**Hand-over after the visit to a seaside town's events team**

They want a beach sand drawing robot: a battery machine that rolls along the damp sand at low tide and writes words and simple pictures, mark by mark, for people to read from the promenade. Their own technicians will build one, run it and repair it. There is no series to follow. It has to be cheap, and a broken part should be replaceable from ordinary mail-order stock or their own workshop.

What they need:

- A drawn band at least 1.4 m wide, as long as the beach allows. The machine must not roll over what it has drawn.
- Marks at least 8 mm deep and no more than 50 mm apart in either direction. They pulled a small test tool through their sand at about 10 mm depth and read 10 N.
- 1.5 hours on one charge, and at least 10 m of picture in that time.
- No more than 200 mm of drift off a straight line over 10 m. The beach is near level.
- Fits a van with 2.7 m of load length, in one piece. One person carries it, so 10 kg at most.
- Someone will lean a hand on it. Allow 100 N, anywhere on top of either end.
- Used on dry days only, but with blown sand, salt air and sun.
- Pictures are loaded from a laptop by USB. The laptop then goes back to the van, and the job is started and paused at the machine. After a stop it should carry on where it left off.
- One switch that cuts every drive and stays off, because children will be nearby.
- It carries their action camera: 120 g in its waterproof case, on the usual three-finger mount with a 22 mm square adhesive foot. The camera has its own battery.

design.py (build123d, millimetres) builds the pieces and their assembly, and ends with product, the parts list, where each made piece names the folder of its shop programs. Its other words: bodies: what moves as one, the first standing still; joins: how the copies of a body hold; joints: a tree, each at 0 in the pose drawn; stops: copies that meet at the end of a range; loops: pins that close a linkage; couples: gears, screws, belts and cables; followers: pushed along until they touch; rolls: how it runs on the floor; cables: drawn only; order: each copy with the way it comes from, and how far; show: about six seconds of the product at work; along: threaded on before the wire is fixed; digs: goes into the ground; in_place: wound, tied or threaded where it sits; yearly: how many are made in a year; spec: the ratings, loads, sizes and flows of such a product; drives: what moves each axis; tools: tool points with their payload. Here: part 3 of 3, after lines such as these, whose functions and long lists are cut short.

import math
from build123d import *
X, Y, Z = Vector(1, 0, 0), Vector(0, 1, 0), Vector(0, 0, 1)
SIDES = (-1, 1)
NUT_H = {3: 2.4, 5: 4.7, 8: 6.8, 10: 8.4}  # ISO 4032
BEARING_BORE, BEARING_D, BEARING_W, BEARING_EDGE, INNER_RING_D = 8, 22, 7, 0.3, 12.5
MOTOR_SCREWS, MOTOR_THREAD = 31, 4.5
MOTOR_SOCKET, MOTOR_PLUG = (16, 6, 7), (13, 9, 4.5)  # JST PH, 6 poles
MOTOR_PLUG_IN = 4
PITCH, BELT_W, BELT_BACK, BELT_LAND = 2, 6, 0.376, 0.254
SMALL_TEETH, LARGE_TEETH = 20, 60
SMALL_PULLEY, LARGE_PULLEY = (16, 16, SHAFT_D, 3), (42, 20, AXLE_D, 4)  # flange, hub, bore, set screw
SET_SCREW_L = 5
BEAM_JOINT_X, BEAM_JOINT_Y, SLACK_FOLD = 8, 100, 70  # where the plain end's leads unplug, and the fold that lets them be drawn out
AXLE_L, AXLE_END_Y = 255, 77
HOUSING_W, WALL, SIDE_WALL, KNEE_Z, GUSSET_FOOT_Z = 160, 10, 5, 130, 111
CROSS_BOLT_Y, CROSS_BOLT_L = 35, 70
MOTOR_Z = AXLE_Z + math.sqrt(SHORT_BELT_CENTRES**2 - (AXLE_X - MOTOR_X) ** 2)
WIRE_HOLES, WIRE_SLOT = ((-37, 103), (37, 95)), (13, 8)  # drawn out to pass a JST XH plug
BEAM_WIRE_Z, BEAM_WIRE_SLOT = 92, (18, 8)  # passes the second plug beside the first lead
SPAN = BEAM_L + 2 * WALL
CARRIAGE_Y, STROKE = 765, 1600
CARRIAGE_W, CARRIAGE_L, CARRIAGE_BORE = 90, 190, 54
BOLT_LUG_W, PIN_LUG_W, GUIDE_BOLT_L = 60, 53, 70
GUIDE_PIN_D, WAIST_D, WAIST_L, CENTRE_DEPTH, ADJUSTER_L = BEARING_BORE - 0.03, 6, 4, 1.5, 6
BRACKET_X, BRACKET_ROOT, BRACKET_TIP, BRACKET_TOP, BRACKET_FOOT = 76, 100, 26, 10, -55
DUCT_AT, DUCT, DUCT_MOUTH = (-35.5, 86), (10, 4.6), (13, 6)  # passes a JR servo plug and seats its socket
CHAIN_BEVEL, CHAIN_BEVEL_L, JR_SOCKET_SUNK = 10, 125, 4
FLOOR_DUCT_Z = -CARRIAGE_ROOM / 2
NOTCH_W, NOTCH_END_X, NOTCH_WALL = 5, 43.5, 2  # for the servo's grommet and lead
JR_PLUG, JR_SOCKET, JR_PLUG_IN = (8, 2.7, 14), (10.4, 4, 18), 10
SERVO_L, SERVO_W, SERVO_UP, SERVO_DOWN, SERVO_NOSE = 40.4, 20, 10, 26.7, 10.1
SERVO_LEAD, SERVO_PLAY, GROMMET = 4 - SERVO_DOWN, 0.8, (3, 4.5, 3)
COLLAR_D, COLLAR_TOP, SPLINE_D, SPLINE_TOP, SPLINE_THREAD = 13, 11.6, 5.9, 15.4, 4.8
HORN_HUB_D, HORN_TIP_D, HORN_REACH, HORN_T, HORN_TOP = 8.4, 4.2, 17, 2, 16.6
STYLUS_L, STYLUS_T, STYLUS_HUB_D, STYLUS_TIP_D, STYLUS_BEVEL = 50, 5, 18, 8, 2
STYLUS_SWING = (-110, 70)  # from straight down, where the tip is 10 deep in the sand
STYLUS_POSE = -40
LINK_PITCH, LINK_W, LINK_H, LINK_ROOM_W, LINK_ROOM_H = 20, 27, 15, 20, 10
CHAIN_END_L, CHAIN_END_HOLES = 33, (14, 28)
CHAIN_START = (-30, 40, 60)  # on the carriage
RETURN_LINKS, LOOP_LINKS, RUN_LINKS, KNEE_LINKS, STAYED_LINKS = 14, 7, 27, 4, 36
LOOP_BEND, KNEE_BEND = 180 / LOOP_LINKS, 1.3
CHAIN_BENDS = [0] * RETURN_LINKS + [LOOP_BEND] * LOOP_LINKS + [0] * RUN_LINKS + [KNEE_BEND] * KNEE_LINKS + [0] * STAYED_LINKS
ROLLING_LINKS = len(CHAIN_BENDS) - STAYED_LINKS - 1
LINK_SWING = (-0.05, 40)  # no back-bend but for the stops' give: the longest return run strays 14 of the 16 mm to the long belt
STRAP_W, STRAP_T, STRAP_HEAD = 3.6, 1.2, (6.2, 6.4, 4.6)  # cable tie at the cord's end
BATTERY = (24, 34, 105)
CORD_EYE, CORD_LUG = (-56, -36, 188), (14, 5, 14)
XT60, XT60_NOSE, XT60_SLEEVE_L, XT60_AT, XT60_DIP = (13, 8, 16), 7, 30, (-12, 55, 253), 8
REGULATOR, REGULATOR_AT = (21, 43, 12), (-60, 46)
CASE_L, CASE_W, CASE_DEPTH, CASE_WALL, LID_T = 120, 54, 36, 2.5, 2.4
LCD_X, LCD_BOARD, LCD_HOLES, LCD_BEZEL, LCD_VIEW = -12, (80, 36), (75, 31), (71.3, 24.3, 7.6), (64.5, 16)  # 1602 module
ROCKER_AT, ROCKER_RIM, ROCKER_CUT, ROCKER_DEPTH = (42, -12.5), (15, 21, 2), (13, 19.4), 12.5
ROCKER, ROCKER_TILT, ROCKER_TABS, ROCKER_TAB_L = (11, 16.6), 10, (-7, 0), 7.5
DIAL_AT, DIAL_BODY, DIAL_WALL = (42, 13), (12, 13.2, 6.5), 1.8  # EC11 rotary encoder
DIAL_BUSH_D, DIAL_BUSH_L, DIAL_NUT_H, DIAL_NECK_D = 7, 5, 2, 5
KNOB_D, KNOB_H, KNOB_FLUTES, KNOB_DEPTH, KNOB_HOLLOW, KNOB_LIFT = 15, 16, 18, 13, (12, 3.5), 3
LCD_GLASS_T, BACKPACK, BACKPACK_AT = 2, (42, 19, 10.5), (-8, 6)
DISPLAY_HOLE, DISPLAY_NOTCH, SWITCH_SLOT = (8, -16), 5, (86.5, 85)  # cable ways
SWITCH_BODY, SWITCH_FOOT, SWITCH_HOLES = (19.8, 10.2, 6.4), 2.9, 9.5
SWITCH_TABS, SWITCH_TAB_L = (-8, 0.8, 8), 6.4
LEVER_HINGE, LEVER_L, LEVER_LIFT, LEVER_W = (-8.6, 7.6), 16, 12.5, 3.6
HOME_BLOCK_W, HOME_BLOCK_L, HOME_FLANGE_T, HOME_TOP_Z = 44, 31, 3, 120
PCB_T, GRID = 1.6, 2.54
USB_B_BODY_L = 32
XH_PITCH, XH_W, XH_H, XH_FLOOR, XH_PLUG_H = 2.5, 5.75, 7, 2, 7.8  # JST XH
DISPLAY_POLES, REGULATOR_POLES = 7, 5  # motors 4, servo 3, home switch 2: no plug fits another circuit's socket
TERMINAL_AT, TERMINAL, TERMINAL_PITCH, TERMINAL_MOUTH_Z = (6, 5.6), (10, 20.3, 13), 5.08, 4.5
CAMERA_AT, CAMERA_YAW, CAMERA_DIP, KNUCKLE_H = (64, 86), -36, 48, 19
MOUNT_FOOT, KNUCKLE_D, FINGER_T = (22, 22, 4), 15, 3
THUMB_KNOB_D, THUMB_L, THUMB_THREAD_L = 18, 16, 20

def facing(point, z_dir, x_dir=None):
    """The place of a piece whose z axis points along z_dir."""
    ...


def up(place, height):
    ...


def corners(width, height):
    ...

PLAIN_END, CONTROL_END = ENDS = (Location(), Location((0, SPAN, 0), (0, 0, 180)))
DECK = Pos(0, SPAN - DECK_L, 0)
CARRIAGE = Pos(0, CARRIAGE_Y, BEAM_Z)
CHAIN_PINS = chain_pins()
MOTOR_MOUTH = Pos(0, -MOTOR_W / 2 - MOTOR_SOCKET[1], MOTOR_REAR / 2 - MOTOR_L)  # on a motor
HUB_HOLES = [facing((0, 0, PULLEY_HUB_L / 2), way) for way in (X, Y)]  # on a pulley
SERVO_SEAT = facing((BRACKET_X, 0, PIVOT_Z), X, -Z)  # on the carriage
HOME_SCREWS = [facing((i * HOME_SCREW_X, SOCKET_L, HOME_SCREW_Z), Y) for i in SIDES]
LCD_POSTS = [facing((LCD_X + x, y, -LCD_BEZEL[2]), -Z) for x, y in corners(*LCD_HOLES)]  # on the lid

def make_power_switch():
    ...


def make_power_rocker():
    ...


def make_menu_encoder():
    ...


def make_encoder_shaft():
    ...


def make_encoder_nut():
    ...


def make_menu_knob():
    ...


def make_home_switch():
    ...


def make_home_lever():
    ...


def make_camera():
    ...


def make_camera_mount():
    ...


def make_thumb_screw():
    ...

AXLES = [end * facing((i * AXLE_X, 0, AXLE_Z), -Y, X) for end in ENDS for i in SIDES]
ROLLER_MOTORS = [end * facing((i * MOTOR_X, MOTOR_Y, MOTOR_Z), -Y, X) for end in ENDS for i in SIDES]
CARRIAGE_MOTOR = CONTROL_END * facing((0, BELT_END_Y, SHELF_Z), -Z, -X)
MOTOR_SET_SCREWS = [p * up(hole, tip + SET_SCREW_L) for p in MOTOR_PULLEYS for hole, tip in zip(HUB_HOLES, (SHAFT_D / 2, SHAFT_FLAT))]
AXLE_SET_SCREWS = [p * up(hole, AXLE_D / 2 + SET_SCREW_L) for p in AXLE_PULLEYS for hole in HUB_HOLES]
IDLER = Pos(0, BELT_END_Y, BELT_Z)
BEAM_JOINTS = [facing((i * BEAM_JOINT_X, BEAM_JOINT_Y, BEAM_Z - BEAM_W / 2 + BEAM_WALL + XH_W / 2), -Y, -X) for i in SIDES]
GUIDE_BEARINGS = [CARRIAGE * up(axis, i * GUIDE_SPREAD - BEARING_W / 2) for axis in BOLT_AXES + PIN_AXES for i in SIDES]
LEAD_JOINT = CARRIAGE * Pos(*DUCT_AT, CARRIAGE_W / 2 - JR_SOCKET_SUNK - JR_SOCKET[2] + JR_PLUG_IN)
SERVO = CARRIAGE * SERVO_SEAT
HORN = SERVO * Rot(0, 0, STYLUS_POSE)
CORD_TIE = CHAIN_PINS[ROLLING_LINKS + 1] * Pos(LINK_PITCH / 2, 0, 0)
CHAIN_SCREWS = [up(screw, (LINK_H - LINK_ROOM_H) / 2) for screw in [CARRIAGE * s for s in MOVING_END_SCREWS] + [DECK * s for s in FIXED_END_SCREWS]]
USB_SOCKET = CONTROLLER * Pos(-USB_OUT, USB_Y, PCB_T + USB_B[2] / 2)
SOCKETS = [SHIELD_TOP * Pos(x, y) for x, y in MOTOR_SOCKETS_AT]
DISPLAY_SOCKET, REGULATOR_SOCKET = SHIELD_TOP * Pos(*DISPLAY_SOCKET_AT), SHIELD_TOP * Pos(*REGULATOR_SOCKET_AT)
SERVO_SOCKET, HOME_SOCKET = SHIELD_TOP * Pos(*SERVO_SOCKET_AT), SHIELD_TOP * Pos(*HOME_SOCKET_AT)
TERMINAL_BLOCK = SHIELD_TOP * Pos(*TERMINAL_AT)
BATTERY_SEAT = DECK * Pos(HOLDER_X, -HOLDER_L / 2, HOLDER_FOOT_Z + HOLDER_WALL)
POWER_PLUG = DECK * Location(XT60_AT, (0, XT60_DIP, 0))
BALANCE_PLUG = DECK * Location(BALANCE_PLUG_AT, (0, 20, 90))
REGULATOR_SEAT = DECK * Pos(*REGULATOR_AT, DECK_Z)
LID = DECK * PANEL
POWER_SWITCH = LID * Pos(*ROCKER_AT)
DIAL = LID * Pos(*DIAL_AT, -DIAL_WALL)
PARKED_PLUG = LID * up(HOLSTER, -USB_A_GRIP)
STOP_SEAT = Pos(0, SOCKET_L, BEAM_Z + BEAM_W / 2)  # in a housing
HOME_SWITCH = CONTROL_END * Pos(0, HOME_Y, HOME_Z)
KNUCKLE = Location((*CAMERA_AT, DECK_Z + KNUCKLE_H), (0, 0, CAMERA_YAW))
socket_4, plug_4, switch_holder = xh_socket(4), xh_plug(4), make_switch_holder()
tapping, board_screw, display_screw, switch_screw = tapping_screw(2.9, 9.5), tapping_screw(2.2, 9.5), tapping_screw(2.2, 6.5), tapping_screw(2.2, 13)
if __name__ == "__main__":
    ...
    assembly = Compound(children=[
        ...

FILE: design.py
        *[LID * up(p, PCB_T) * display_screw for p in LCD_POSTS],  # Display screw
        POWER_SWITCH * make_power_switch(),  # Power switch-1
        up(POWER_SWITCH, ROCKER_RIM[2] / 2) * Rot(-ROCKER_TILT, 0, 0) * make_power_rocker(),  # Power rocker-1
        DIAL * make_menu_encoder(),  # Menu encoder-1
        DIAL * make_encoder_shaft(),  # Encoder shaft-1
        up(DIAL, DIAL_WALL) * make_encoder_nut(),  # Encoder nut-1
        up(DIAL, KNOB_LIFT) * make_menu_knob(),  # Menu knob-1

        *[end * STOP_SEAT * switch_holder for end in ENDS],  # Switch holder
        *[end * up(p, HOME_FLANGE_T) * tapping for end in ENDS for p in HOME_SCREWS],  # Switch holder screw
        HOME_SWITCH * make_home_switch(),  # Home switch-1
        HOME_SWITCH * Location((*LEVER_HINGE, 0), (0, 0, LEVER_LIFT)) * make_home_lever(),  # Home lever-1
        *[HOME_SWITCH * Pos(i * SWITCH_HOLES / 2, 0, SWITCH_BODY[2] / 2) * switch_screw for i in SIDES],  # Switch screw

        KNUCKLE * make_camera_mount(),  # Camera mount-1
        KNUCKLE * Rot(-CAMERA_DIP, 0, 0) * make_camera(),  # Camera-1
        KNUCKLE * facing((2.5 * FINGER_T, 0, 0), X) * make_thumb_screw(),  # Thumb screw-1
    ])


# ---------------------------------------------------------------- product


def spot(place, x=0, y=0, z=0):
    return (place * Pos(x, y, z)).position


def way_of(place, axis=Z):
    return spot(place, *axis) - place.position


def copies(name, *numbers):
    return [f"{name}-{n}" for n in numbers]


def all_of(name, count):
    return copies(name, *range(1, count + 1))


def numbered(n, *names):
    return [f"{name}-{n}" for name in names]


def paired(n, *names):
    """The two copies of each piece that belong to drive n."""
    return [copy for name in names for copy in copies(name, 2 * n - 1, 2 * n)]


def put(names, way, travel):
    return {"put": [names] if isinstance(names, str) else names, "from": way, "travel": travel}


def printed(folder, finish="#e2201a plastic"):
    return {"folder": folder, "material": "PETG", "finish": finish}


def turned(folder, material="aluminium 6061-T6", finish="aluminium"):
    return {"folder": folder, "material": material, "finish": finish}


def standard(name):
    return {"bought": name, "finish": "stainless steel"}


def unit(name, material, finish, grams, **more):
    return {"bought": name, "material": material, "finish": finish, "grams": grams, **more}


def thread(male, d, start, end):
    return {"male": male, "d": d, "pitch": {3: 0.5, 4: 0.7, 5: 0.8, 7: 0.75}[d], "from": start, "to": end}


def hub_threads(hub_d, bore, screw):
    return [thread(False, screw, spot(hole, z=hub_d / 2), spot(hole, z=bore / 2)) for hole in HUB_HOLES]


def bent(radius, *points, body="frame"):
    """The stations of a cable: straight legs through points, with each corner rounded."""
    points = [Vector(p) for p in points]
    legs = [(b - a).normalized() for a, b in zip(points, points[1:])]
    run = [(points[0], legs[0])]
    for corner, into, out in zip(points[1:], legs, legs[1:]):
        half = math.radians(into.get_angle(out)) / 2
        back, inward = radius * math.tan(half), radius / math.cos(half) - radius
        run += [(corner - into * back, into), (corner + (out - into).normalized() * inward, (into + out).normalized()), (corner + out * back, out)]
    return [[body, point, way] for point, way in (*run, (points[-1], legs[-1]))]


def cable(d, finish, stations):
    return {"d": d, "finish": finish, "through": stations}


def motor_wires(stations):
    """A stepper's four wires, side by side along the stations."""
    side, runs = X, [[] for _ in MOTOR_WIRES]
    for body, point, way in stations:
        side = (side - way * side.dot(way)).normalized()
        for run, (a, b) in zip(runs, corners(WIRE_D, WIRE_D)):
            run.append([body, point + side * a + way.cross(side) * b, way])
    return [cable(WIRE_D, f"{colour} rubber", run) for colour, run in zip(MOTOR_WIRES, runs)]


def on(place, *points):
    return [spot(place, *p) for p in points]


def down_into(socket, rise, x=0):
    """The last leg of a lead, straight down into its XH plug."""
    top = XH_FLOOR + XH_PLUG_H
    return on(socket, (x, 0, top + rise), (x, 0, top))


def from_motor(motor, length):
    back = MOTOR_PLUG_IN - MOTOR_PLUG[1]
    return on(motor * MOTOR_MOUTH, (0, back, 0), (0, back - length, 0))


def through_wall(k):
    """From a roller motor's plug out through its housing's wall, at the inner end of the slot."""
    x, z = WIRE_HOLES[k % 2]
    x -= SIDES[k % 2] * (WIRE_SLOT[0] - WIRE_SLOT[1]) / 2
    return [*from_motor(ROLLER_MOTORS[k], 12), *on(ENDS[k // 2], (x, WALL + 7, z), (x, -WIRE_BEND, z))]


def plain_end_lead(k):
    """Across the outer wall, into the beam and over its cross bolt to the inline plug."""
    x = SIDES[k] * LEAD_D
    entry = [(x, y, BEAM_WIRE_Z) for y in (-WIRE_BEND, CROSS_BOLT_Y)]
    return motor_wires(bent(WIRE_BEND, *through_wall(k), *entry, *down_into(BEAM_JOINTS[k], 12)))


def roller_motor_lead(k):
    """From an inline socket through the beam, or from a motor of the control end; then up that end's wall to the shield."""
    i, socket, out = SIDES[k % 2], SOCKETS[(2, 0, 3, 4)[k]], SPAN + WIRE_BEND
    crest, plug = down_into(socket, 20 if k < 2 else 12)
    if k < 2:
        x, y, low = BEAM_JOINTS[k].position
        near, far, mid = y + SLACK_FOLD, y + 2 * SLACK_FOLD, (low + BEAM_WIRE_Z) / 2
        points = [(x, y, low), (x, far, low), (x, far, mid), (x, near, mid), (x, near, BEAM_WIRE_Z), (i * LEAD_D, out, BEAM_WIRE_Z), (i * 4, out, MOTOR_Z)]
    else:
        points = [*through_wall(k), (-i * 22, out, MOTOR_Z)]
    return motor_wires(bent(WIRE_BEND, *points, (crest.X + 4 * (k == 1), out, crest.Z), crest, plug))


def servo_wire(k, colour):
    """A wire of the servo's own flat lead: round in the bracket's notch, along the duct in the carriage's floor and up the one in its wall."""
    aside, back, (x, y) = k * WIRE_D, CARRIAGE_W / 2, DUCT_AT
    start = spot(SERVO_SEAT, SERVO_NOSE + GROMMET[0], 0, SERVO_LEAD) + Y * aside
    low, high = BRACKET_FOOT + NOTCH_WALL + 0.6 * WIRE_D, FLOOR_DUCT_Z + aside
    inside = on(CARRIAGE, start, (start.X, aside, low), (back, aside, low), (back, aside, high), (x + aside, y, high))
    return cable(WIRE_D, f"{colour} rubber", bent(3 * WIRE_D, *inside, spot(LEAD_JOINT, aside, 0, -JR_PLUG[2]), body="carriage"))


def servo_extension():
    """Out of the duct, along the chain and over the deck's edge."""
    (x, y), (chain_x, chain_y, chain_z) = DUCT_AT, CHAIN_START
    riding = bent(LEAD_BEND, *on(CARRIAGE, (x, y, CARRIAGE_W / 2 - JR_SOCKET_SUNK), (x, y, chain_z), (chain_x - 1, y - 20, chain_z), (chain_x - 1, chain_y + 10, chain_z)), body="carriage")
    in_chain = [[f"link {k}" if k <= ROLLING_LINKS else "frame", spot(pin, LINK_PITCH / 2), way_of(pin, X)] for k, pin in enumerate(CHAIN_PINS[:-1], 1)]
    fixed = bent(LEAD_BEND, *on(CHAIN_PINS[-1], (10, -1, 0), (CHAIN_END_L + 14, -1, 0)), *on(DECK, (-40, -7, 172), (-40, -7, 205), (-34, 30, 230)), *down_into(SERVO_SOCKET, 14))
    return cable(LEAD_D, "black rubber", riding + in_chain + fixed)


def into_terminal(pole, length):
    y = (2.5 - pole) * TERMINAL_PITCH
    return on(TERMINAL_BLOCK, (-length, y, TERMINAL_MOUTH_Z), (0, y, TERMINAL_MOUTH_Z))


def tighten(name, places, *drives):
    return [put(f"{name}-{k}", way_of(places[k - 1]), SET_SCREW_L + 2) for n in drives for k in (2 * n - 1, 2 * n)]


def axle_steps(n, out):
    """Two nuts, locked together, give the rod a head; it then goes through its bearings like a bolt."""
    return [
        {"group": f"axle {n}", "steps": [
            {"put": [f"Axle-{n}"]},
            put(f"Jam nut-{n}", out, 170),
            put(f"Drive nut-{n}", out, 170),
            put(f"Axle pulley-{n}", -out, 100),
            put(f"Spacer ring-{2 * n - 1}", -out, 90),
        ]},
        put(f"@axle {n}", out, 90),
    ]


def end_steps(e, housing):
    """One end with its two roller drives."""
    out, pair = way_of(AXLES[2 * e]), (2 * e + 1, 2 * e + 2)
    outer, inner, screws = [2 * n - 1 for n in pair], [2 * n for n in pair], range(8 * e + 1, 8 * e + 9)
    return [
        {"put": [housing]},
        *[put(numbered(n, "Axle bearing inner", "Axle bearing outer"), out, 15) for n in outer],
        put(copies("Bearing spacer", *pair), -out, 60),
        *[put(numbered(n, "Axle bearing inner", "Axle bearing outer"), -out, 15) for n in inner],
        *[put(numbered(n, *MOTOR_PARTS), -out, 180) for n in pair],
        put(copies("Motor washer", *screws), out, 10),
        put(copies("Motor screw", *screws), out, 20),
        put(copies("Motor pulley", *pair), out, 25),
        *tighten("Motor set screw", MOTOR_SET_SCREWS, *pair),
        put(copies("Motor plug", *pair), -Z, 8),
        *[step for n in pair for step in axle_steps(n, out)],
        put(copies("Spacer ring", *inner), -out, 25),
        put(copies("Axle nut", *pair), -out, 25),  # a spanner on the jam nut holds the axle
        *tighten("Axle set screw", AXLE_SET_SCREWS, *pair),
        {"put": copies("Short belt", *pair), "in_place": "wound"},  # slipped over the flanges with the motors low in their slots
        put(copies("Roller", *pair), out, 170),
        put(copies("Roller nut", *pair), out, 40),  # a tenth of a turn after it touches: about 700 N, or 7 N/mm2 on the solid seat
    ]


def hinge(name, parent, place, axis=Z, **more):
    return {"name": name, "type": "hinge", "on": parent, "moves": name, "at": place.position, "axis": way_of(place, axis), **more}


def sweep_to(links, stylus, speed):
    rolled = [0] * int(links) + (HALFWAY_BENDS if links % 1 else [LOOP_BEND] * LOOP_LINKS) + [0] * int(len(COLUMN) - links)
    bends = {f"link {k + 1}": bend - CHAIN_BENDS[k] for k, bend in enumerate(rolled, RETURN_LINKS)}
    return {"move": {"carriage": 2 * LINK_PITCH * links, "stylus": stylus - STYLUS_POSE, **bends}, "seconds": round(LINK_PITCH / speed, 3), "steady": True}


LEAD_D, LEAD_BEND, POWER_D, POWER_BEND = 2.6, 8, 2.8, 9  # three cores of 0.34 mm2; one of 1.5 mm2
WIRE_D, WIRE_BEND, MOTOR_WIRES = 1.3, 5, ("#a01828", "#141414", "#1c2450", "#183c2c")  # 0.25 mm2
SERVO_WIRES = ("#4a2c1c", "#a01828", "#d07820")  # ground, supply, signal
STYLUS_UP, STYLUS_SKIP = -70, -55
COLUMN_PITCH, PRINT_SPEED, CARRIAGE_SPEED = 35, 160, 300
SAND_DRAG = 10  # N, in damp sand
COLUMN = ".###..####...###..###."
STYLUS_PATH = [STYLUS_UP, *[0 if dot == "#" else STYLUS_SKIP for dot in COLUMN]]
ENTRY_BEND = 10.9  # of a link halfway into or out of the loop, which keeps its width
HALFWAY_BENDS = [ENTRY_BEND, *[(180 - 2 * ENTRY_BEND) / (LOOP_LINKS - 1)] * (LOOP_LINKS - 1), ENTRY_BEND]
CARRIAGE_RANGE = [(SPAN + i * STROKE) / 2 - CARRIAGE_Y for i in SIDES]
MOTOR_PARTS = ("Motor caps", "Motor stator", "Motor rotor")
CIRCUITS = ("Display", "Regulator", "Servo", "Home")
ON_SHIELD = [*[f"{circuit} socket-1" for circuit in CIRCUITS], "Terminal block-1", "Fuse-1", *all_of("Driver socket", 10), *all_of("Lead socket", 5)]
DRIVES, GUIDES, LINKS = range(1, 5), range(1, 17), range(1, ROLLING_LINKS + 1)

STYLUS_TIP = spot(HORN, STYLUS_L, 0, HORN_TOP)
BATTERY_TOP = up(BATTERY_SEAT, BATTERY[2])

STEPPER = "NEMA stepper motor 17, 42 x 40, D shaft 5, 0.42 N m, 1.7 A, with PH socket"
PULLEY_20 = "timing pulley GT2, 20 teeth, 6 mm belt, bore 5"
PULLEY_60 = "timing pulley GT2, 60 teeth, 6 mm belt, bore 10"
AXLE_BEARING = "deep-groove ball bearing 61900-2RS, 10 x 22 x 6, stainless steel"
IDLER_20 = "idler pulley GT2, 20 teeth, 6 mm belt, bore 5, on ball bearings"
HOBBY_SERVO = "hobby servo standard 60 g, sealed against dust and water, digital, 180 deg, 2 N m"
CHAIN = "cable drag chain 10 x 20, pitch 20, R28, without back-bend, with end brackets"
ARDUINO = "Arduino Mega 2560 controller board, 7 to 12 V"
LCD = "1602 character display, I2C, 5 V"
ROCKER_SWITCH = "KCD1 snap-in rocker switch, 1 pole, 10 A"
ENCODER = "EC11 panel rotary encoder with push switch, 20 detents, D shaft 6 x 15, solder pins"
MICROSWITCH = "KW11 lever limit switch, 5 A"

product = {
    "name": "Beach sand printer",
    "yearly": 1,
    "pieces": {
        "Beam": {"folder": "beam", "material": "aluminium 6063-T6", "finish": "aluminium"},
        "Plain housing": printed("plain_housing"),
        "Control housing": printed("control_housing"),
        "Roller": printed("roller"),
        "Carriage": printed("carriage"),
        "Belt clamp": printed("belt_clamp"),
        "Stylus": printed("stylus"),
        "Battery holder": printed("battery_holder"),
        "Display case": printed("display_case"),
        "Display lid": printed("display_lid", "#4a1c38 plastic"),
        "Switch holder": printed("switch_holder"),
        "Bearing spacer": turned("bearing_spacer"),
        "Spacer ring": turned("spacer_ring"),
        "Idler spacer": turned("idler_spacer"),
        "Guide pin": turned("guide_pin", "stainless steel 303", "stainless steel"),
        "Shield": {"folder": "shield", "material": "FR4", "finish": "black plastic"},

        "Axle": standard(f"ROD M10x{AXLE_L} A4-80"),  # a hand leaning on a deck's corner with 100 N bends it with 280 of its 600 N/mm2
        "Axle bearing inner": unit(AXLE_BEARING, "stainless steel 440C", "stainless steel", 3),
        "Axle bearing outer": unit(AXLE_BEARING, "stainless steel 440C", "stainless steel", 7),
        **{name: standard("BEARING 608") for name in ("Guide bearing inner", "Guide bearing outer")},  # 2RS, against sand
        **{name: standard("ISO4032 M10") for name in ("Jam nut", "Drive nut")},
        **{name: standard("ISO7040 M10") for name in ("Axle nut", "Roller nut")},
        "Guide nut": standard("ISO7040 M8"),
        **{name: standard("ISO7040 M5") for name in ("Cross nut", "Idler nut")},
        **{name: standard("ISO7089 M3") for name in ("Motor washer", "Holder washer", "Servo washer")},
        **{name: standard("ISO4762 M3x8") for name in ("Shelf screw", "Clamp screw", "Horn screw", "Case screw")},
        **{name: standard("TAPPING 2.9x9.5") for name in ("Servo screw", "Chain screw", "Lid screw", "Switch holder screw")},
        "Board screw": standard("TAPPING 2.2x9.5"),
        "Display screw": standard("TAPPING 2.2x6.5"),
        "Switch screw": standard("TAPPING 2.2x13"),
        "Motor screw": standard("ISO4762 M3x10"),
        "Holder screw": standard("ISO4762 M3x20"),
        "Holder nut": standard("ISO10511 M3"),
        "Idler bolt": standard("ISO4762 M5x35"),
        "Cross bolt": standard(f"ISO4017 M5x{CROSS_BOLT_L}"),
        "Guide bolt": standard(f"ISO4017 M8x{GUIDE_BOLT_L}"),
        "Insert": {"bought": "INSERT M3x4"},
        "Large washer": unit("large or penny washer ISO7093 M5, 15 x 1, zinc steel", "steel", "zinc steel", 1.2),
        "Board spacer": unit("round spacer M2.5 x 3, bore 2.7, outside 5, nylon", "PA6", "white plastic", 0.05),

        "Motor caps": unit(STEPPER, "die-cast aluminium", "aluminium", 60, threads=[thread(False, 3, (x, y, 0), (x, y, -MOTOR_THREAD)) for x, y in corners(MOTOR_SCREWS, MOTOR_SCREWS)]),
        "Motor stator": unit(STEPPER, "laminated steel", "black paint", 155),
        "Motor rotor": unit(STEPPER, "stainless steel 303", "ground steel", 65),
        "Motor plug": unit("JST PH plug, 6 poles, 2 A", "PA6", "white plastic", 0.5),
        "Motor pulley": unit(PULLEY_20, "aluminium 6061", "aluminium", 6, threads=hub_threads(*SMALL_PULLEY[1:])),
        "Motor set screw": {"bought": f"ISO4026 M3x{SET_SCREW_L}"},
        "Guide set screw": {"bought": f"ISO4026 M3x{ADJUSTER_L}"},
        "Axle pulley": unit(PULLEY_60, "aluminium 6061", "aluminium", 30.3, threads=hub_threads(*LARGE_PULLEY[1:])),
        "Axle set screw": {"bought": f"ISO4026 M4x{SET_SCREW_L}"},
        "Short belt": unit("timing belt round-tooth 2 mm, 6 wide, endless, 276 long, 138 teeth", "rubber", "black rubber", 2, flexible=True),
        "Long belt": unit("timing belt round-tooth 2 mm, 6 wide, open, 3592 long", "rubber", "black rubber", 26, flexible=True),
        "Idler wheel": unit(IDLER_20, "aluminium 6061", "aluminium", 3),
        "Idler hub": unit(IDLER_20, "bearing steel", "ground steel", 2),
        "Servo case": unit(HOBBY_SERVO, "pa6, glass-filled", "black plastic", 58.8),
        "Servo output": unit(HOBBY_SERVO, "brass", "brass", 1.2, threads=[thread(False, 3, (0, 0, SPLINE_TOP), (0, 0, SPLINE_TOP - SPLINE_THREAD))]),
        "Servo horn": unit("single-arm horn for a 25-tooth spline, 19 long", "pom", "black plastic", 0.5),
        "Servo lead plug": unit("JR lead plug, 3 poles, 3 A", "PA6", "black plastic", 0.4),
        "Extension socket": unit("JR extension lead socket, 3 poles, 3 A", "PA6", "black plastic", 0.7),
        "Chain link": unit(CHAIN, "PA6", "black plastic", 3),
        "Chain moving end": unit(CHAIN, "PA6", "black plastic", 5),
        "Chain fixed end": unit(CHAIN, "PA6", "black plastic", 5),
        "Cord tie": unit("cable tie 3.6 x 140, nylon, 180 N", "pa66", "black plastic", 0.7, flexible=True),

        "Battery": unit("lithium polymer battery pack 3S, 11.1 V, 2200 mAh, with XT60 and balance leads", "lithium polymer", "#e4e2da plastic", 180),
        "Battery plug": unit("XT60 plug, female, 30 A", "PA6", "#f0d050 plastic", 3.5),
        "Power plug": unit("XT60 plug, male, 30 A, sleeved", "PA6", "black plastic", 5),
        "Balance plug": unit("JST XH plug, 4 poles, 3 A", "PA6", "white plastic", 0.4),
        "Regulator": unit("adjustable UBEC step-down regulator module, set to 6.8 V, 3 A, sleeved, on foam tape", "FR4", "black plastic", 14),
        "Controller board": unit(ARDUINO, "FR4", "#14507a paint", 20),
        "Controller parts": unit(ARDUINO, "PBT", "black plastic", 13),
        "Controller USB socket": unit(ARDUINO, "steel", "nickel", 4),
        "USB B plug": unit("USB B plug, moulded on its lead", "PVC", "#5a78d0 plastic", 7),
        "USB A plug": unit("USB A plug, moulded on its lead", "PVC", "#5a78d0 plastic", 5),
        "Shield headers": unit("pin header set for Arduino Mega, 2.54 mm, double body", "PBT", "black plastic", 4),
        "Driver socket": unit("socket strip 2.54 mm, 1 x 8", "PBT", "black plastic", 0.6),
        "Stepper driver": unit("A4988 stepper driver module, 8 to 35 V, 2 A", "FR4", "#7a2038 paint", 2),
        "Heat sink": unit("self-adhesive heat sink 9 x 9 x 6", "aluminium 6063", "aluminium", 0.8),
        "Lead socket": unit("JST XH board socket, 4 poles, 3 A", "PA6", "black plastic", 0.4),
        "Lead plug": unit("JST XH plug, 4 poles, 3 A", "PA6", "black plastic", 0.4),
        "Inline socket": unit("JST XH inline socket, 4 poles, 3 A", "PA6", "white plastic", 0.6),
        "Inline plug": unit("JST XH plug, 4 poles, 3 A", "PA6", "white plastic", 0.4),
        "Display socket": unit(f"JST XH board socket, {DISPLAY_POLES} poles, 3 A", "PA6", "black plastic", 0.7),
        "Display plug": unit(f"JST XH plug, {DISPLAY_POLES} poles, 3 A", "PA6", "black plastic", 0.7),
        "Regulator socket": unit(f"JST XH board socket, {REGULATOR_POLES} poles, 3 A", "PA6", "black plastic", 0.5),
        "Regulator plug": unit(f"JST XH plug, {REGULATOR_POLES} poles, 3 A", "PA6", "black plastic", 0.5),
        "Servo socket": unit("JST XH board socket, 3 poles, 3 A", "PA6", "black plastic", 0.3),
        "Servo plug": unit("JST XH plug, 3 poles, 3 A", "PA6", "black plastic", 0.3),
        "Home socket": unit("JST XH board socket, 2 poles, 3 A", "PA6", "black plastic", 0.2),
        "Home plug": unit("JST XH plug, 2 poles, 3 A", "PA6", "black plastic", 0.2),
        "Terminal block": unit("screw terminal block 5.08 mm, 4 poles, 16 A", "PA6", "black plastic", 6),
        "Fuse": unit("resettable fuse MF-R500, 5 A 30 V", "epoxy", "#d09a20 plastic", 2),
        "Display board": unit(LCD, "FR4", "black paint", 27),
        "Display glass": unit(LCD, "glass", "#4a3c8c plastic", 8),
        "Power switch": unit(ROCKER_SWITCH, "pa66", "black plastic", 3),
        "Power rocker": unit(ROCKER_SWITCH, "pa66", "black plastic", 1),
        "Menu encoder": unit(ENCODER, "zinc steel", "zinc steel", 4.5, threads=[thread(True, DIAL_BUSH_D, (0, 0, 0.5), (0, 0, DIAL_BUSH_L))]),
        "Encoder shaft": unit(ENCODER, "aluminium", "aluminium", 1),
        "Encoder nut": unit("thin panel nut M7x0.75, hexagon 10, 2 thick, brass", "brass", "nickel", 0.8, threads=[thread(False, DIAL_BUSH_D, (0, 0, 0), (0, 0, DIAL_NUT_H))]),
        "Menu knob": unit("fluted push-on knob without pointer, 15 x 16, for a 6 mm D shaft, skirt recessed by 3.5", "abs", "black plastic", 1.9),
        "Home switch": unit(MICROSWITCH, "pbt", "black plastic", 1.6),
        "Home lever": unit(MICROSWITCH, "stainless steel 301", "stainless steel", 0.15),
        "Camera": unit("action camera in its waterproof case, self-powered", "PC", "white plastic", 120),
        "Camera mount": unit("adhesive action camera mount, three fingers", "PC", "black plastic", 7, threads=[thread(False, 5, (-2.5 * FINGER_T, 0, 0), (-2.5 * FINGER_T - NUT_H[5], 0, 0))]),
        "Thumb screw": unit("action camera thumb screw M5 x 20", "stainless steel 304", "black plastic", 7, threads=[thread(True, 5, (0, 0, 0), (0, 0, -THUMB_THREAD_L))]),
    },
    "bodies": {
        "frame": ["Beam-1"],
        **{f"roller {n}": numbered(n, "Roller", "Axle", "Bearing spacer", "Axle nut", "Axle pulley", "Jam nut", "Drive nut", "Roller nut")
           + paired(n, "Axle bearing inner", "Spacer ring", "Axle set screw") for n in DRIVES},
        **{f"rotor {n}": numbered(n, "Motor rotor", "Motor pulley") + paired(n, "Motor set screw") for n in (*DRIVES, 5)},
        "idler": ["Idler wheel-1"],
        "carriage": [*numbered(1, "Carriage", "Servo case", "Servo lead plug", "Extension socket", "Chain moving end"),
                     *all_of("Guide bearing inner", 16), *all_of("Insert", 8), *all_of("Belt clamp", 2), *all_of("Chain screw", 2),
                     *[copy for name in ("Guide pin", "Guide bolt", "Guide nut", "Guide set screw", "Clamp screw", "Servo washer", "Servo screw") for copy in all_of(name, 4)]],
        "stylus": numbered(1, "Stylus", "Servo output", "Servo horn", "Horn screw"),
        **{f"guide {n}": [f"Guide bearing outer-{n}"] for n in GUIDES},
        **{f"link {k}": [f"Chain link-{k}"] for k in LINKS},
        "home lever": ["Home lever-1"],
        "rocker": ["Power rocker-1"],
        "knob": ["Encoder shaft-1", "Menu knob-1"],
    },
    "joins": [
        *[[f"Axle bearing outer-{n}", "Plain housing-1" if n <= 4 else "Control housing-1", "press"] for n in range(1, 9)],
        *[[f"Insert-{n}", "Carriage-1" if n <= 8 else "Control housing-1", "press"] for n in range(1, 11)],  # knurled and melted in
        *[[pin, "Carriage-1", "press"] for pin in copies("Guide pin", 3, 4)],
        # these links hinge on snapped pins like the rest, but the stay cord holds them on their stops
        *[[f"Chain link-{k}", f"Chain link-{k + 1}", "linked"] for k in range(ROLLING_LINKS + 1, len(CHAIN_BENDS))],
        [f"Chain link-{len(CHAIN_BENDS)}", "Chain fixed end-1", "linked"],
        ["Cord tie-1", f"Chain link-{ROLLING_LINKS + 2}", "tie"],
        *[[part, "Shield-1", "solder"] for part in ["Shield headers-1", *ON_SHIELD]],
        *[[part, "Controller board-1", "solder"] for part in numbered(1, "Controller parts", "Controller USB socket")],
        # plugs hold by their contact springs and pull out by hand
        ["Shield headers-1", "Controller parts-1", "press"],
        *[[f"Stepper driver-{(n + 1) // 2}", f"Driver socket-{n}", "press"] for n in range(1, 11)],
        *[[*numbered(n, "Motor plug", "Motor caps"), "press"] for n in range(1, 6)],
        *[[*numbered(n, "Lead plug", "Lead socket"), "press"] for n in range(1, 6)],
        *[[*numbered(n, "Inline plug", "Inline socket"), "press"] for n in (1, 2)],
        *[[f"{circuit} plug-1", f"{circuit} socket-1", "press"] for circuit in CIRCUITS],
        ["USB B plug-1", "Controller USB socket-1", "press"],
        ["USB A plug-1", "Display case-1", "press"],
        ["Battery plug-1", "Power plug-1", "press"],
        ["Servo lead plug-1", "Extension socket-1", "press"],
        ["Extension socket-1", "Carriage-1", "rests"],
        *[[socket, "Beam-1", "rests"] for socket in all_of("Inline socket", 2)],
        ["Battery-1", "Battery holder-1", "rests"],
        ["Power switch-1", "Display lid-1", "snap"],
        ["Menu knob-1", "Encoder shaft-1", "press"],
        # self-adhesive pads
        *[[*numbered(n, "Heat sink", "Stepper driver"), "glue"] for n in range(1, 6)],
        ["Regulator-1", "Control housing-1", "glue"],
        ["Camera mount-1", "Plain housing-1", "glue"],
    ],
    "joints": [
        *[hinge(f"roller {n}", "frame", Pos(place.position), Y) for n, place in zip(DRIVES, AXLES)],
        *[hinge(f"rotor {n}", "frame", Pos(place.position), Y) for n, place in zip(DRIVES, ROLLER_MOTORS)],
        {"name": "carriage", "type": "slide", "on": "frame", "moves": "carriage", "at": CARRIAGE.position, "axis": Y, "range": CARRIAGE_RANGE},
        hinge("stylus", "carriage", up(SERVO, COLLAR_TOP), range=[limit - STYLUS_POSE for limit in STYLUS_SWING]),
        hinge("rotor 5", "frame", CARRIAGE_MOTOR),
        hinge("idler", "frame", IDLER, -Z),
        *[hinge(f"guide {n}", "carriage", up(place, BEARING_W / 2)) for n, place in zip(GUIDES, GUIDE_BEARINGS)],
        # the links' stops at the tightest bend are not drawn
        *[hinge(f"link {k}", f"link {k - 1}" if k > 1 else "carriage", pin, -Z, range=[limit - bend for limit in LINK_SWING], limp=True) for k, pin, bend in zip(LINKS, CHAIN_PINS, CHAIN_BENDS)],
        hinge("home lever", "frame", HOME_SWITCH * Pos(*LEVER_HINGE), -Z, range=[0, 10.5]),
        hinge("rocker", "frame", up(POWER_SWITCH, ROCKER_RIM[2] / 2), X, range=[0, 2 * ROCKER_TILT]),
        hinge("knob", "frame", DIAL),
    ],
    "stops": [{"joint": "carriage", "at": limit, "between": ["Carriage-1", stop]} for limit, stop in zip(CARRIAGE_RANGE, all_of("Switch holder", 2))],
    "loops": [{"between": [f"link {ROLLING_LINKS}", "frame"], "at": CHAIN_PINS[ROLLING_LINKS].position, "axis": Z}],
    "couples": [
        *[{"follows": f"rotor {n}", "drive": f"roller {n}", "ratio": LARGE_TEETH / SMALL_TEETH, "between": numbered(n, "Motor pulley", "Axle pulley"), "belt": f"Short belt-{n}"} for n in DRIVES],
        {"follows": "rotor 5", "drive": "carriage", "ratio": 360 / (SMALL_TEETH * PITCH), "between": ["Motor pulley-5", "Belt clamp-2"], "belt": "Long belt-1"},
        {"follows": "idler", "drive": "rotor 5", "between": ["Idler wheel-1", "Motor pulley-5"], "belt": "Long belt-1"},
    ],
    "followers": [{"joint": "home lever", "between": ["Home lever-1", "Carriage-1"], "toward": -1}],
    "rolls": {"along": X, "wheels": [[f"roller {n}", f"Roller-{n}"] for n in DRIVES]},
    # At 1.2 of their 1.7 A, which spares the PETG, the steppers hold 0.3 N m and give about half of that running.
    "drives": [
        *[{"joint": f"roller {n}", "by": numbered(n, "Motor stator", "Motor rotor"), "rated": 0.45, "peak": 0.9, "speed": 61} for n in DRIVES],
        {"joint": "carriage", "by": numbered(5, "Motor stator", "Motor rotor"), "rated": 25, "peak": 46, "speed": CARRIAGE_SPEED},
        # At 6.8 V the servo stalls at 2 N m and bears a third of that for good. The sand asks 0.5 N m, at which it still turns 280 degrees a second.
        {"joint": "stylus", "by": ["Servo case-1", "Servo output-1"], "rated": 0.66, "peak": 2, "speed": 375},
    ],
    "tools": [{"on": "Stylus-1", "at": STYLUS_TIP, "payload_kg": 0}],
    "digs": ["Stylus-1"],
    # Rails
    #   11.1 V, 4 A peak: battery -> XT60 -> terminals 3 and 4 -> 5 A fuse F1 -> terminal 2 -> latching switch (stop: it cuts every drive) -> terminal 1 -> Q1
    #   the pack is bare, and is taken out to a balance charger; the shield's cut-off (U1, Q1) drops every load at 10 V and stays off below 11 V
    #   6.8 V, 3 A: regulator, fed from the switched rail through the 2 A fuse F2 and J8, for the servo (0.7 A digging, 2.6 A stalled)
    #   5 V, 0.1 A: the controller's own regulator, behind the 0.5 A fuse F3 and diode D2, for the drivers' logic, the display and the buzzer
    # Loads and inputs
    #   plain end's roller motors, 1.2 A a phase: drivers A2 and A4, sockets J2 and J4, leads through the beam to its inline sockets
    #   control end's roller motors, 1.2 A: drivers A5 and A6, sockets J5 and J6, leads up the outer wall
    #   all four roller drivers are enabled by pin D7 only while the machine rolls, about a twentieth of the time
    #   carriage motor, 1.2 A: driver A3, socket J3, lead over the deck
    #   servo: pin D11, socket J9, three-core lead through the cable chain
    #   home switch: pin D9, socket J10, two wires; display: I2C, socket J7; battery voltage: divider on A0
    #   knob: pins D10 and D12, its push switch D6, socket J7; turning it chooses a job or jogs, pushing it starts, pauses and resumes
    #   jobs come from a laptop by the USB lead, which is then stowed; they and the column reached stay in the controller's EEPROM through a stop
    # The servo's extension and the regulator's, display's and knob's leads are each drawn as one cable
    "cables": [
        *[wire for k in range(2) for wire in plain_end_lead(k)],
        *[wire for k in range(4) for wire in roller_motor_lead(k)],
        *motor_wires(bent(LEAD_BEND, *from_motor(CARRIAGE_MOTOR, 12), spot(DECK, 4, 24, 230), *down_into(SOCKETS[1], 14))),
        *[servo_wire(k, colour) for k, colour in enumerate(SERVO_WIRES, -1)],
        servo_extension(),
        # battery to its plug, and on to the terminal block
        *[cable(POWER_D, "black rubber", bent(2 * POWER_BEND, *on(BATTERY_TOP, (7 - 1.5 * i, 8, 0), (9 - 1.5 * i, 10, 22 + 1.5 * i)), spot(DECK, -54, 22, 268 + 1.5 * i), *on(POWER_PLUG, (-XT60[0] - 16, 0, 2 * i), (-XT60[0], 0, 3.6 * i)))) for i in SIDES],
        *[cable(POWER_D, "black rubber", bent(POWER_BEND, *on(POWER_PLUG, (XT60_SLEEVE_L, 0, 3.6 * i), (XT60_SLEEVE_L + 16, 0, 1.6 * i)), spot(DECK, 79, 87.5 + 2.5 * i, 232), *into_terminal(pole, 18))) for i, pole in zip(SIDES, (3, 4))],
        # terminal block to the switch and back
        *[cable(POWER_D, "black rubber", bent(POWER_BEND, *on(POWER_SWITCH, (1.5 * i, y, -ROCKER_DEPTH - ROCKER_TAB_L)), *on(DECK, (SWITCH_SLOT[0], SWITCH_SLOT[1] + 1.8 * i, 145), (SWITCH_SLOT[0], SWITCH_SLOT[1] + 1.8 * i, 184)), *into_terminal(pole, 24))) for i, y, pole in zip(SIDES, ROCKER_TABS, (1, 2))],
        # balance lead
        cable(3, "#d0603a rubber", bent(20, *on(BATTERY_TOP, (0, -6, 0), (3, 0, 35)), *on(BALANCE_PLUG, (0, 0, -12), (0, 0, XH_FLOOR)))),
        # regulator
        cable(3, "black rubber", bent(9.5, *on(REGULATOR_SEAT, (6, 14, REGULATOR[2]), (8, 14, REGULATOR[2] + 16)), spot(DECK, -45, 63, 248), *down_into(REGULATOR_SOCKET, 32))),
        # display
        cable(3, "#eed8d4 rubber", bent(9.5, spot(LID, LCD_X + BACKPACK_AT[0] - BACKPACK[0] / 2, *DISPLAY_HOLE), spot(LID, -CASE_L / 2 - 11, *DISPLAY_HOLE), *on(DECK, (72, -30, 180), (62, -4, 192), (60, 20, 193), (58, 22, 229)), *down_into(DISPLAY_SOCKET, 12))),
        # the knob's cores branch from the display's lead at the backpack
        cable(2, "#eed8d4 rubber", bent(6, *on(DIAL, (0, 0, -DIAL_BODY[2]), (0, 0, DIAL_WALL + DISPLAY_HOLE[1])), spot(LID, LCD_X + BACKPACK_AT[0] + BACKPACK[0] / 2, *DISPLAY_HOLE))),
        # home switch
        *[cable(WIRE_D, "black rubber", bent(4.5, *on(HOME_SWITCH, (x, -SWITCH_FOOT - SWITCH_TAB_L, 0), (x, -16 + i, 0), (20, -16 + i, 10), (34 + i, -16 + i, 12)), *on(DECK, (-34 - i, -4, 174), (-34 - i, -4, 200), (-27 - i, 28, 224)), *down_into(HOME_SOCKET, 8, i * XH_PITCH / 2))) for i, x in zip(SIDES, SWITCH_TABS[::2])],
        # USB lead
        cable(4, "#8c9ccc rubber", bent(13, spot(USB_SOCKET, -USB_B_BODY_L), *on(DECK, (125, 52, 196), (200, 70, 184), (150, 66, 108)), spot(PARKED_PLUG))),
        # stay cord of low-stretch line, drawn up until the chain is level (about 25 N); its knots are left off
        cable(3, "black rubber", bent(20, *on(DECK * Pos(*CORD_EYE), (0, CORD_LUG[1], 0), (0, -CORD_LUG[1], 0)), spot(CORD_TIE, STRAP_HEAD[0] / 2, LINK_H / 2 + STRAP_T, (LINK_W + STRAP_T + STRAP_HEAD[2]) / 2))),
    ],
    # Set screws, the horn screw and the motor screws get threadlocker. Leads go in finished: every slot and duct passes its plug.
    "order": [
        {"put": ["Beam-1"]},
        {"group": "carriage", "steps": [
            {"put": ["Carriage-1"]},
            put(all_of("Insert", 4), X, 10),
            put(copies("Insert", 5, 6), -Z, 10),
            put(copies("Insert", 7, 8), -X, 10),
            *[put(numbered(n, "Guide bearing inner", "Guide bearing outer"), Y if place.position.Y > CARRIAGE_Y else -Y, 30) for n, place in zip(GUIDES, GUIDE_BEARINGS)],
            put(all_of("Guide pin", 4), Z, 80),
            put(all_of("Guide bolt", 4), X, 90),
            put(all_of("Guide nut", 4), -X, 25),  # run up to the lugs, not drawn tight
            put(copies("Guide set screw", 1, 2), -Z, 10),
            put(copies("Guide set screw", 3, 4), -X, 10),
            put(numbered(1, "Servo case", "Servo output"), X, 40),  # its plug goes ahead, down the floor's duct and out of the hatch
            put(all_of("Servo washer", 4), X, 20),
            put(all_of("Servo screw", 4), X, 20),
            put("Servo lead plug-1", -Z, CARRIAGE_W),
            put("Extension socket-1", Z, 25),
            put("Servo horn-1", X, 10),
            put("Stylus-1", X, 10),
            put("Horn screw-1", X, 15),
            put("Chain moving end-1", -X, 30),
            put(all_of("Chain screw", 2), -X, 30),
        ]},
        put("@carriage", -Y, CARRIAGE_Y + CARRIAGE_L),
        {"group": "plain end", "steps": [
            *end_steps(0, "Plain housing-1"),
            put("Switch holder-1", Y, 100),
            put(all_of("Switch holder screw", 2), Y, 40),
            put("Large washer-5", Z, 10),
            put("Idler bolt-1", Z, 45),
            put("Idler spacer-1", -Z, 35),
            put(["Idler wheel-1", "Idler hub-1"], -Z, 25),
            put("Idler nut-1", -Z, 15),
        ]},
        put(all_of("Inline socket", 2), -Y, BEAM_JOINT_Y),
        put(all_of("Inline plug", 2), -Y, BEAM_JOINT_Y),  # mated at the beam's mouth and pushed in
        put("@plain end", -Y, 160),
        {"group": "control end", "steps": [
            *end_steps(1, "Control housing-1"),
            put(copies("Insert", 9, 10), X, 10),
            put(numbered(5, *MOTOR_PARTS), Z, 60),
            put(all_of("Shelf screw", 4), -Z, 20),
            put("Motor pulley-5", -Z, 25),
            *tighten("Motor set screw", MOTOR_SET_SCREWS, 5),
            put("Motor plug-5", Y, 10),
            {"group": "home switch", "steps": [{"put": ["Switch holder-2"]}, put(["Home switch-1", "Home lever-1"], Z, 20), put(all_of("Switch screw", 2), Z, 20)]},
            put("@home switch", -Y, 100),
            put(copies("Switch holder screw", 3, 4), -Y, 40),
            {"group": "battery holder", "steps": [
                {"put": ["Battery holder-1"]},
                put("Chain fixed end-1", way_of(CHAIN_SCREWS[2]), 30),
                put(copies("Chain screw", 3, 4), way_of(CHAIN_SCREWS[2]), 40),
            ]},
            put("@battery holder", Z, 80),
            put(all_of("Holder screw", 2), Z, 30),
            put(all_of("Holder washer", 2), -Z, 12),
            put(all_of("Holder nut", 2), -Z, 12),
        ]},
        put("@control end", Y, 160),
        put(copies("Large washer", 1, 3), X, 50),
        put(all_of("Cross bolt", 2), X, 120),
        put(copies("Large washer", 2, 4), -X, 50),
        put(all_of("Cross nut", 2), -X, 50),
        {"put": ["Long belt-1"], "in_place": "wound"},
        {"put": all_of("Belt clamp", 2), "path": [2 * X, 30 * Z]},
        put(all_of("Clamp screw", 4), X, 30),
        *[{"put": [link], "in_place": "opened"} for link in all_of("Chain link", len(CHAIN_BENDS))],  # their cheeks spring over the pins
        {"put": ["Cord tie-1"], "in_place": "tied"},
        put(all_of("Board spacer", 4), Z, 10),
        put(numbered(1, "Controller board", "Controller parts", "Controller USB socket"), Z, 20),
        put(all_of("Board screw", 4), Z, 25),
        {"group": "shield", "steps": [
            {"put": ["Shield-1"]},
            put("Shield headers-1", -Z, 10),
            put(ON_SHIELD, Z, 10),
            put(all_of("Stepper driver", 5), Z, 25),
            put(all_of("Heat sink", 5), Z, 15),
        ]},
        put("@shield", Z, 20),
        put("Regulator-1", Z, 20),
        put("Display case-1", X, 30),
        put(all_of("Case screw", 2), X, 40),
        {"group": "display", "steps": [
            {"put": ["Display lid-1"]},
            put(["Display board-1", "Display glass-1"], -way_of(LID), 15),
            put(all_of("Display screw", 4), -way_of(LID), 20),
            put(["Power switch-1", "Power rocker-1"], way_of(LID), 25),
            put(["Menu encoder-1", "Encoder shaft-1"], -way_of(LID), 20),
            put("Encoder nut-1", way_of(LID), 20),
            put("Menu knob-1", way_of(LID), 20),
        ]},
        put("@display", way_of(LID), 30),
        put(all_of("Lid screw", 4), way_of(LID), 15),
        put([*all_of("Lead plug", 5), *[f"{circuit} plug-1" for circuit in CIRCUITS]], Z, 25),
        put("USB B plug-1", X, 15),
        put("USB A plug-1", -way_of(PARKED_PLUG), 30),
        put("Battery-1", Z, 80),
        put("Balance plug-1", Z, 10),
        put("Power plug-1", Z, 10),
        put("Battery plug-1", -way_of(POWER_PLUG, X), 12),
        put("Camera mount-1", Z, 10),
        put("Camera-1", Z, 30),
        put("Thumb screw-1", way_of(KNUCKLE, X), 50),
    ],
    "show": [
        {"move": {"stylus": STYLUS_UP - STYLUS_POSE}, "seconds": 0.3},
        {"move": {"roll": 3 * COLUMN_PITCH}, "seconds": 2.1, "steady": True},
        *[sweep_to(k + part, a + part * (b - a), PRINT_SPEED) for k, (a, b) in enumerate(zip(STYLUS_PATH, STYLUS_PATH[1:])) for part in (0.5, 1)],
        {"move": {"roll": 4 * COLUMN_PITCH}, "seconds": 0.7, "steady": True},
        *[sweep_to(k / 2, STYLUS_UP, CARRIAGE_SPEED) for k in reversed(range(2 * len(COLUMN)))],
    ],
    "spec": {
        "grams": 7800,
        "volts": 11.1,
        "watts": 12,  # mean while printing; 45 at the peak
        "run_hours": 1.5,
        "loads": [{"on": "Stylus-1", "newtons": SAND_DRAG, "way": Y, "at": STYLUS_TIP},
                  {"joint": "stylus", "newton_metres": SAND_DRAG * STYLUS_L / 1000}],  # with the blade straight down
    },
}
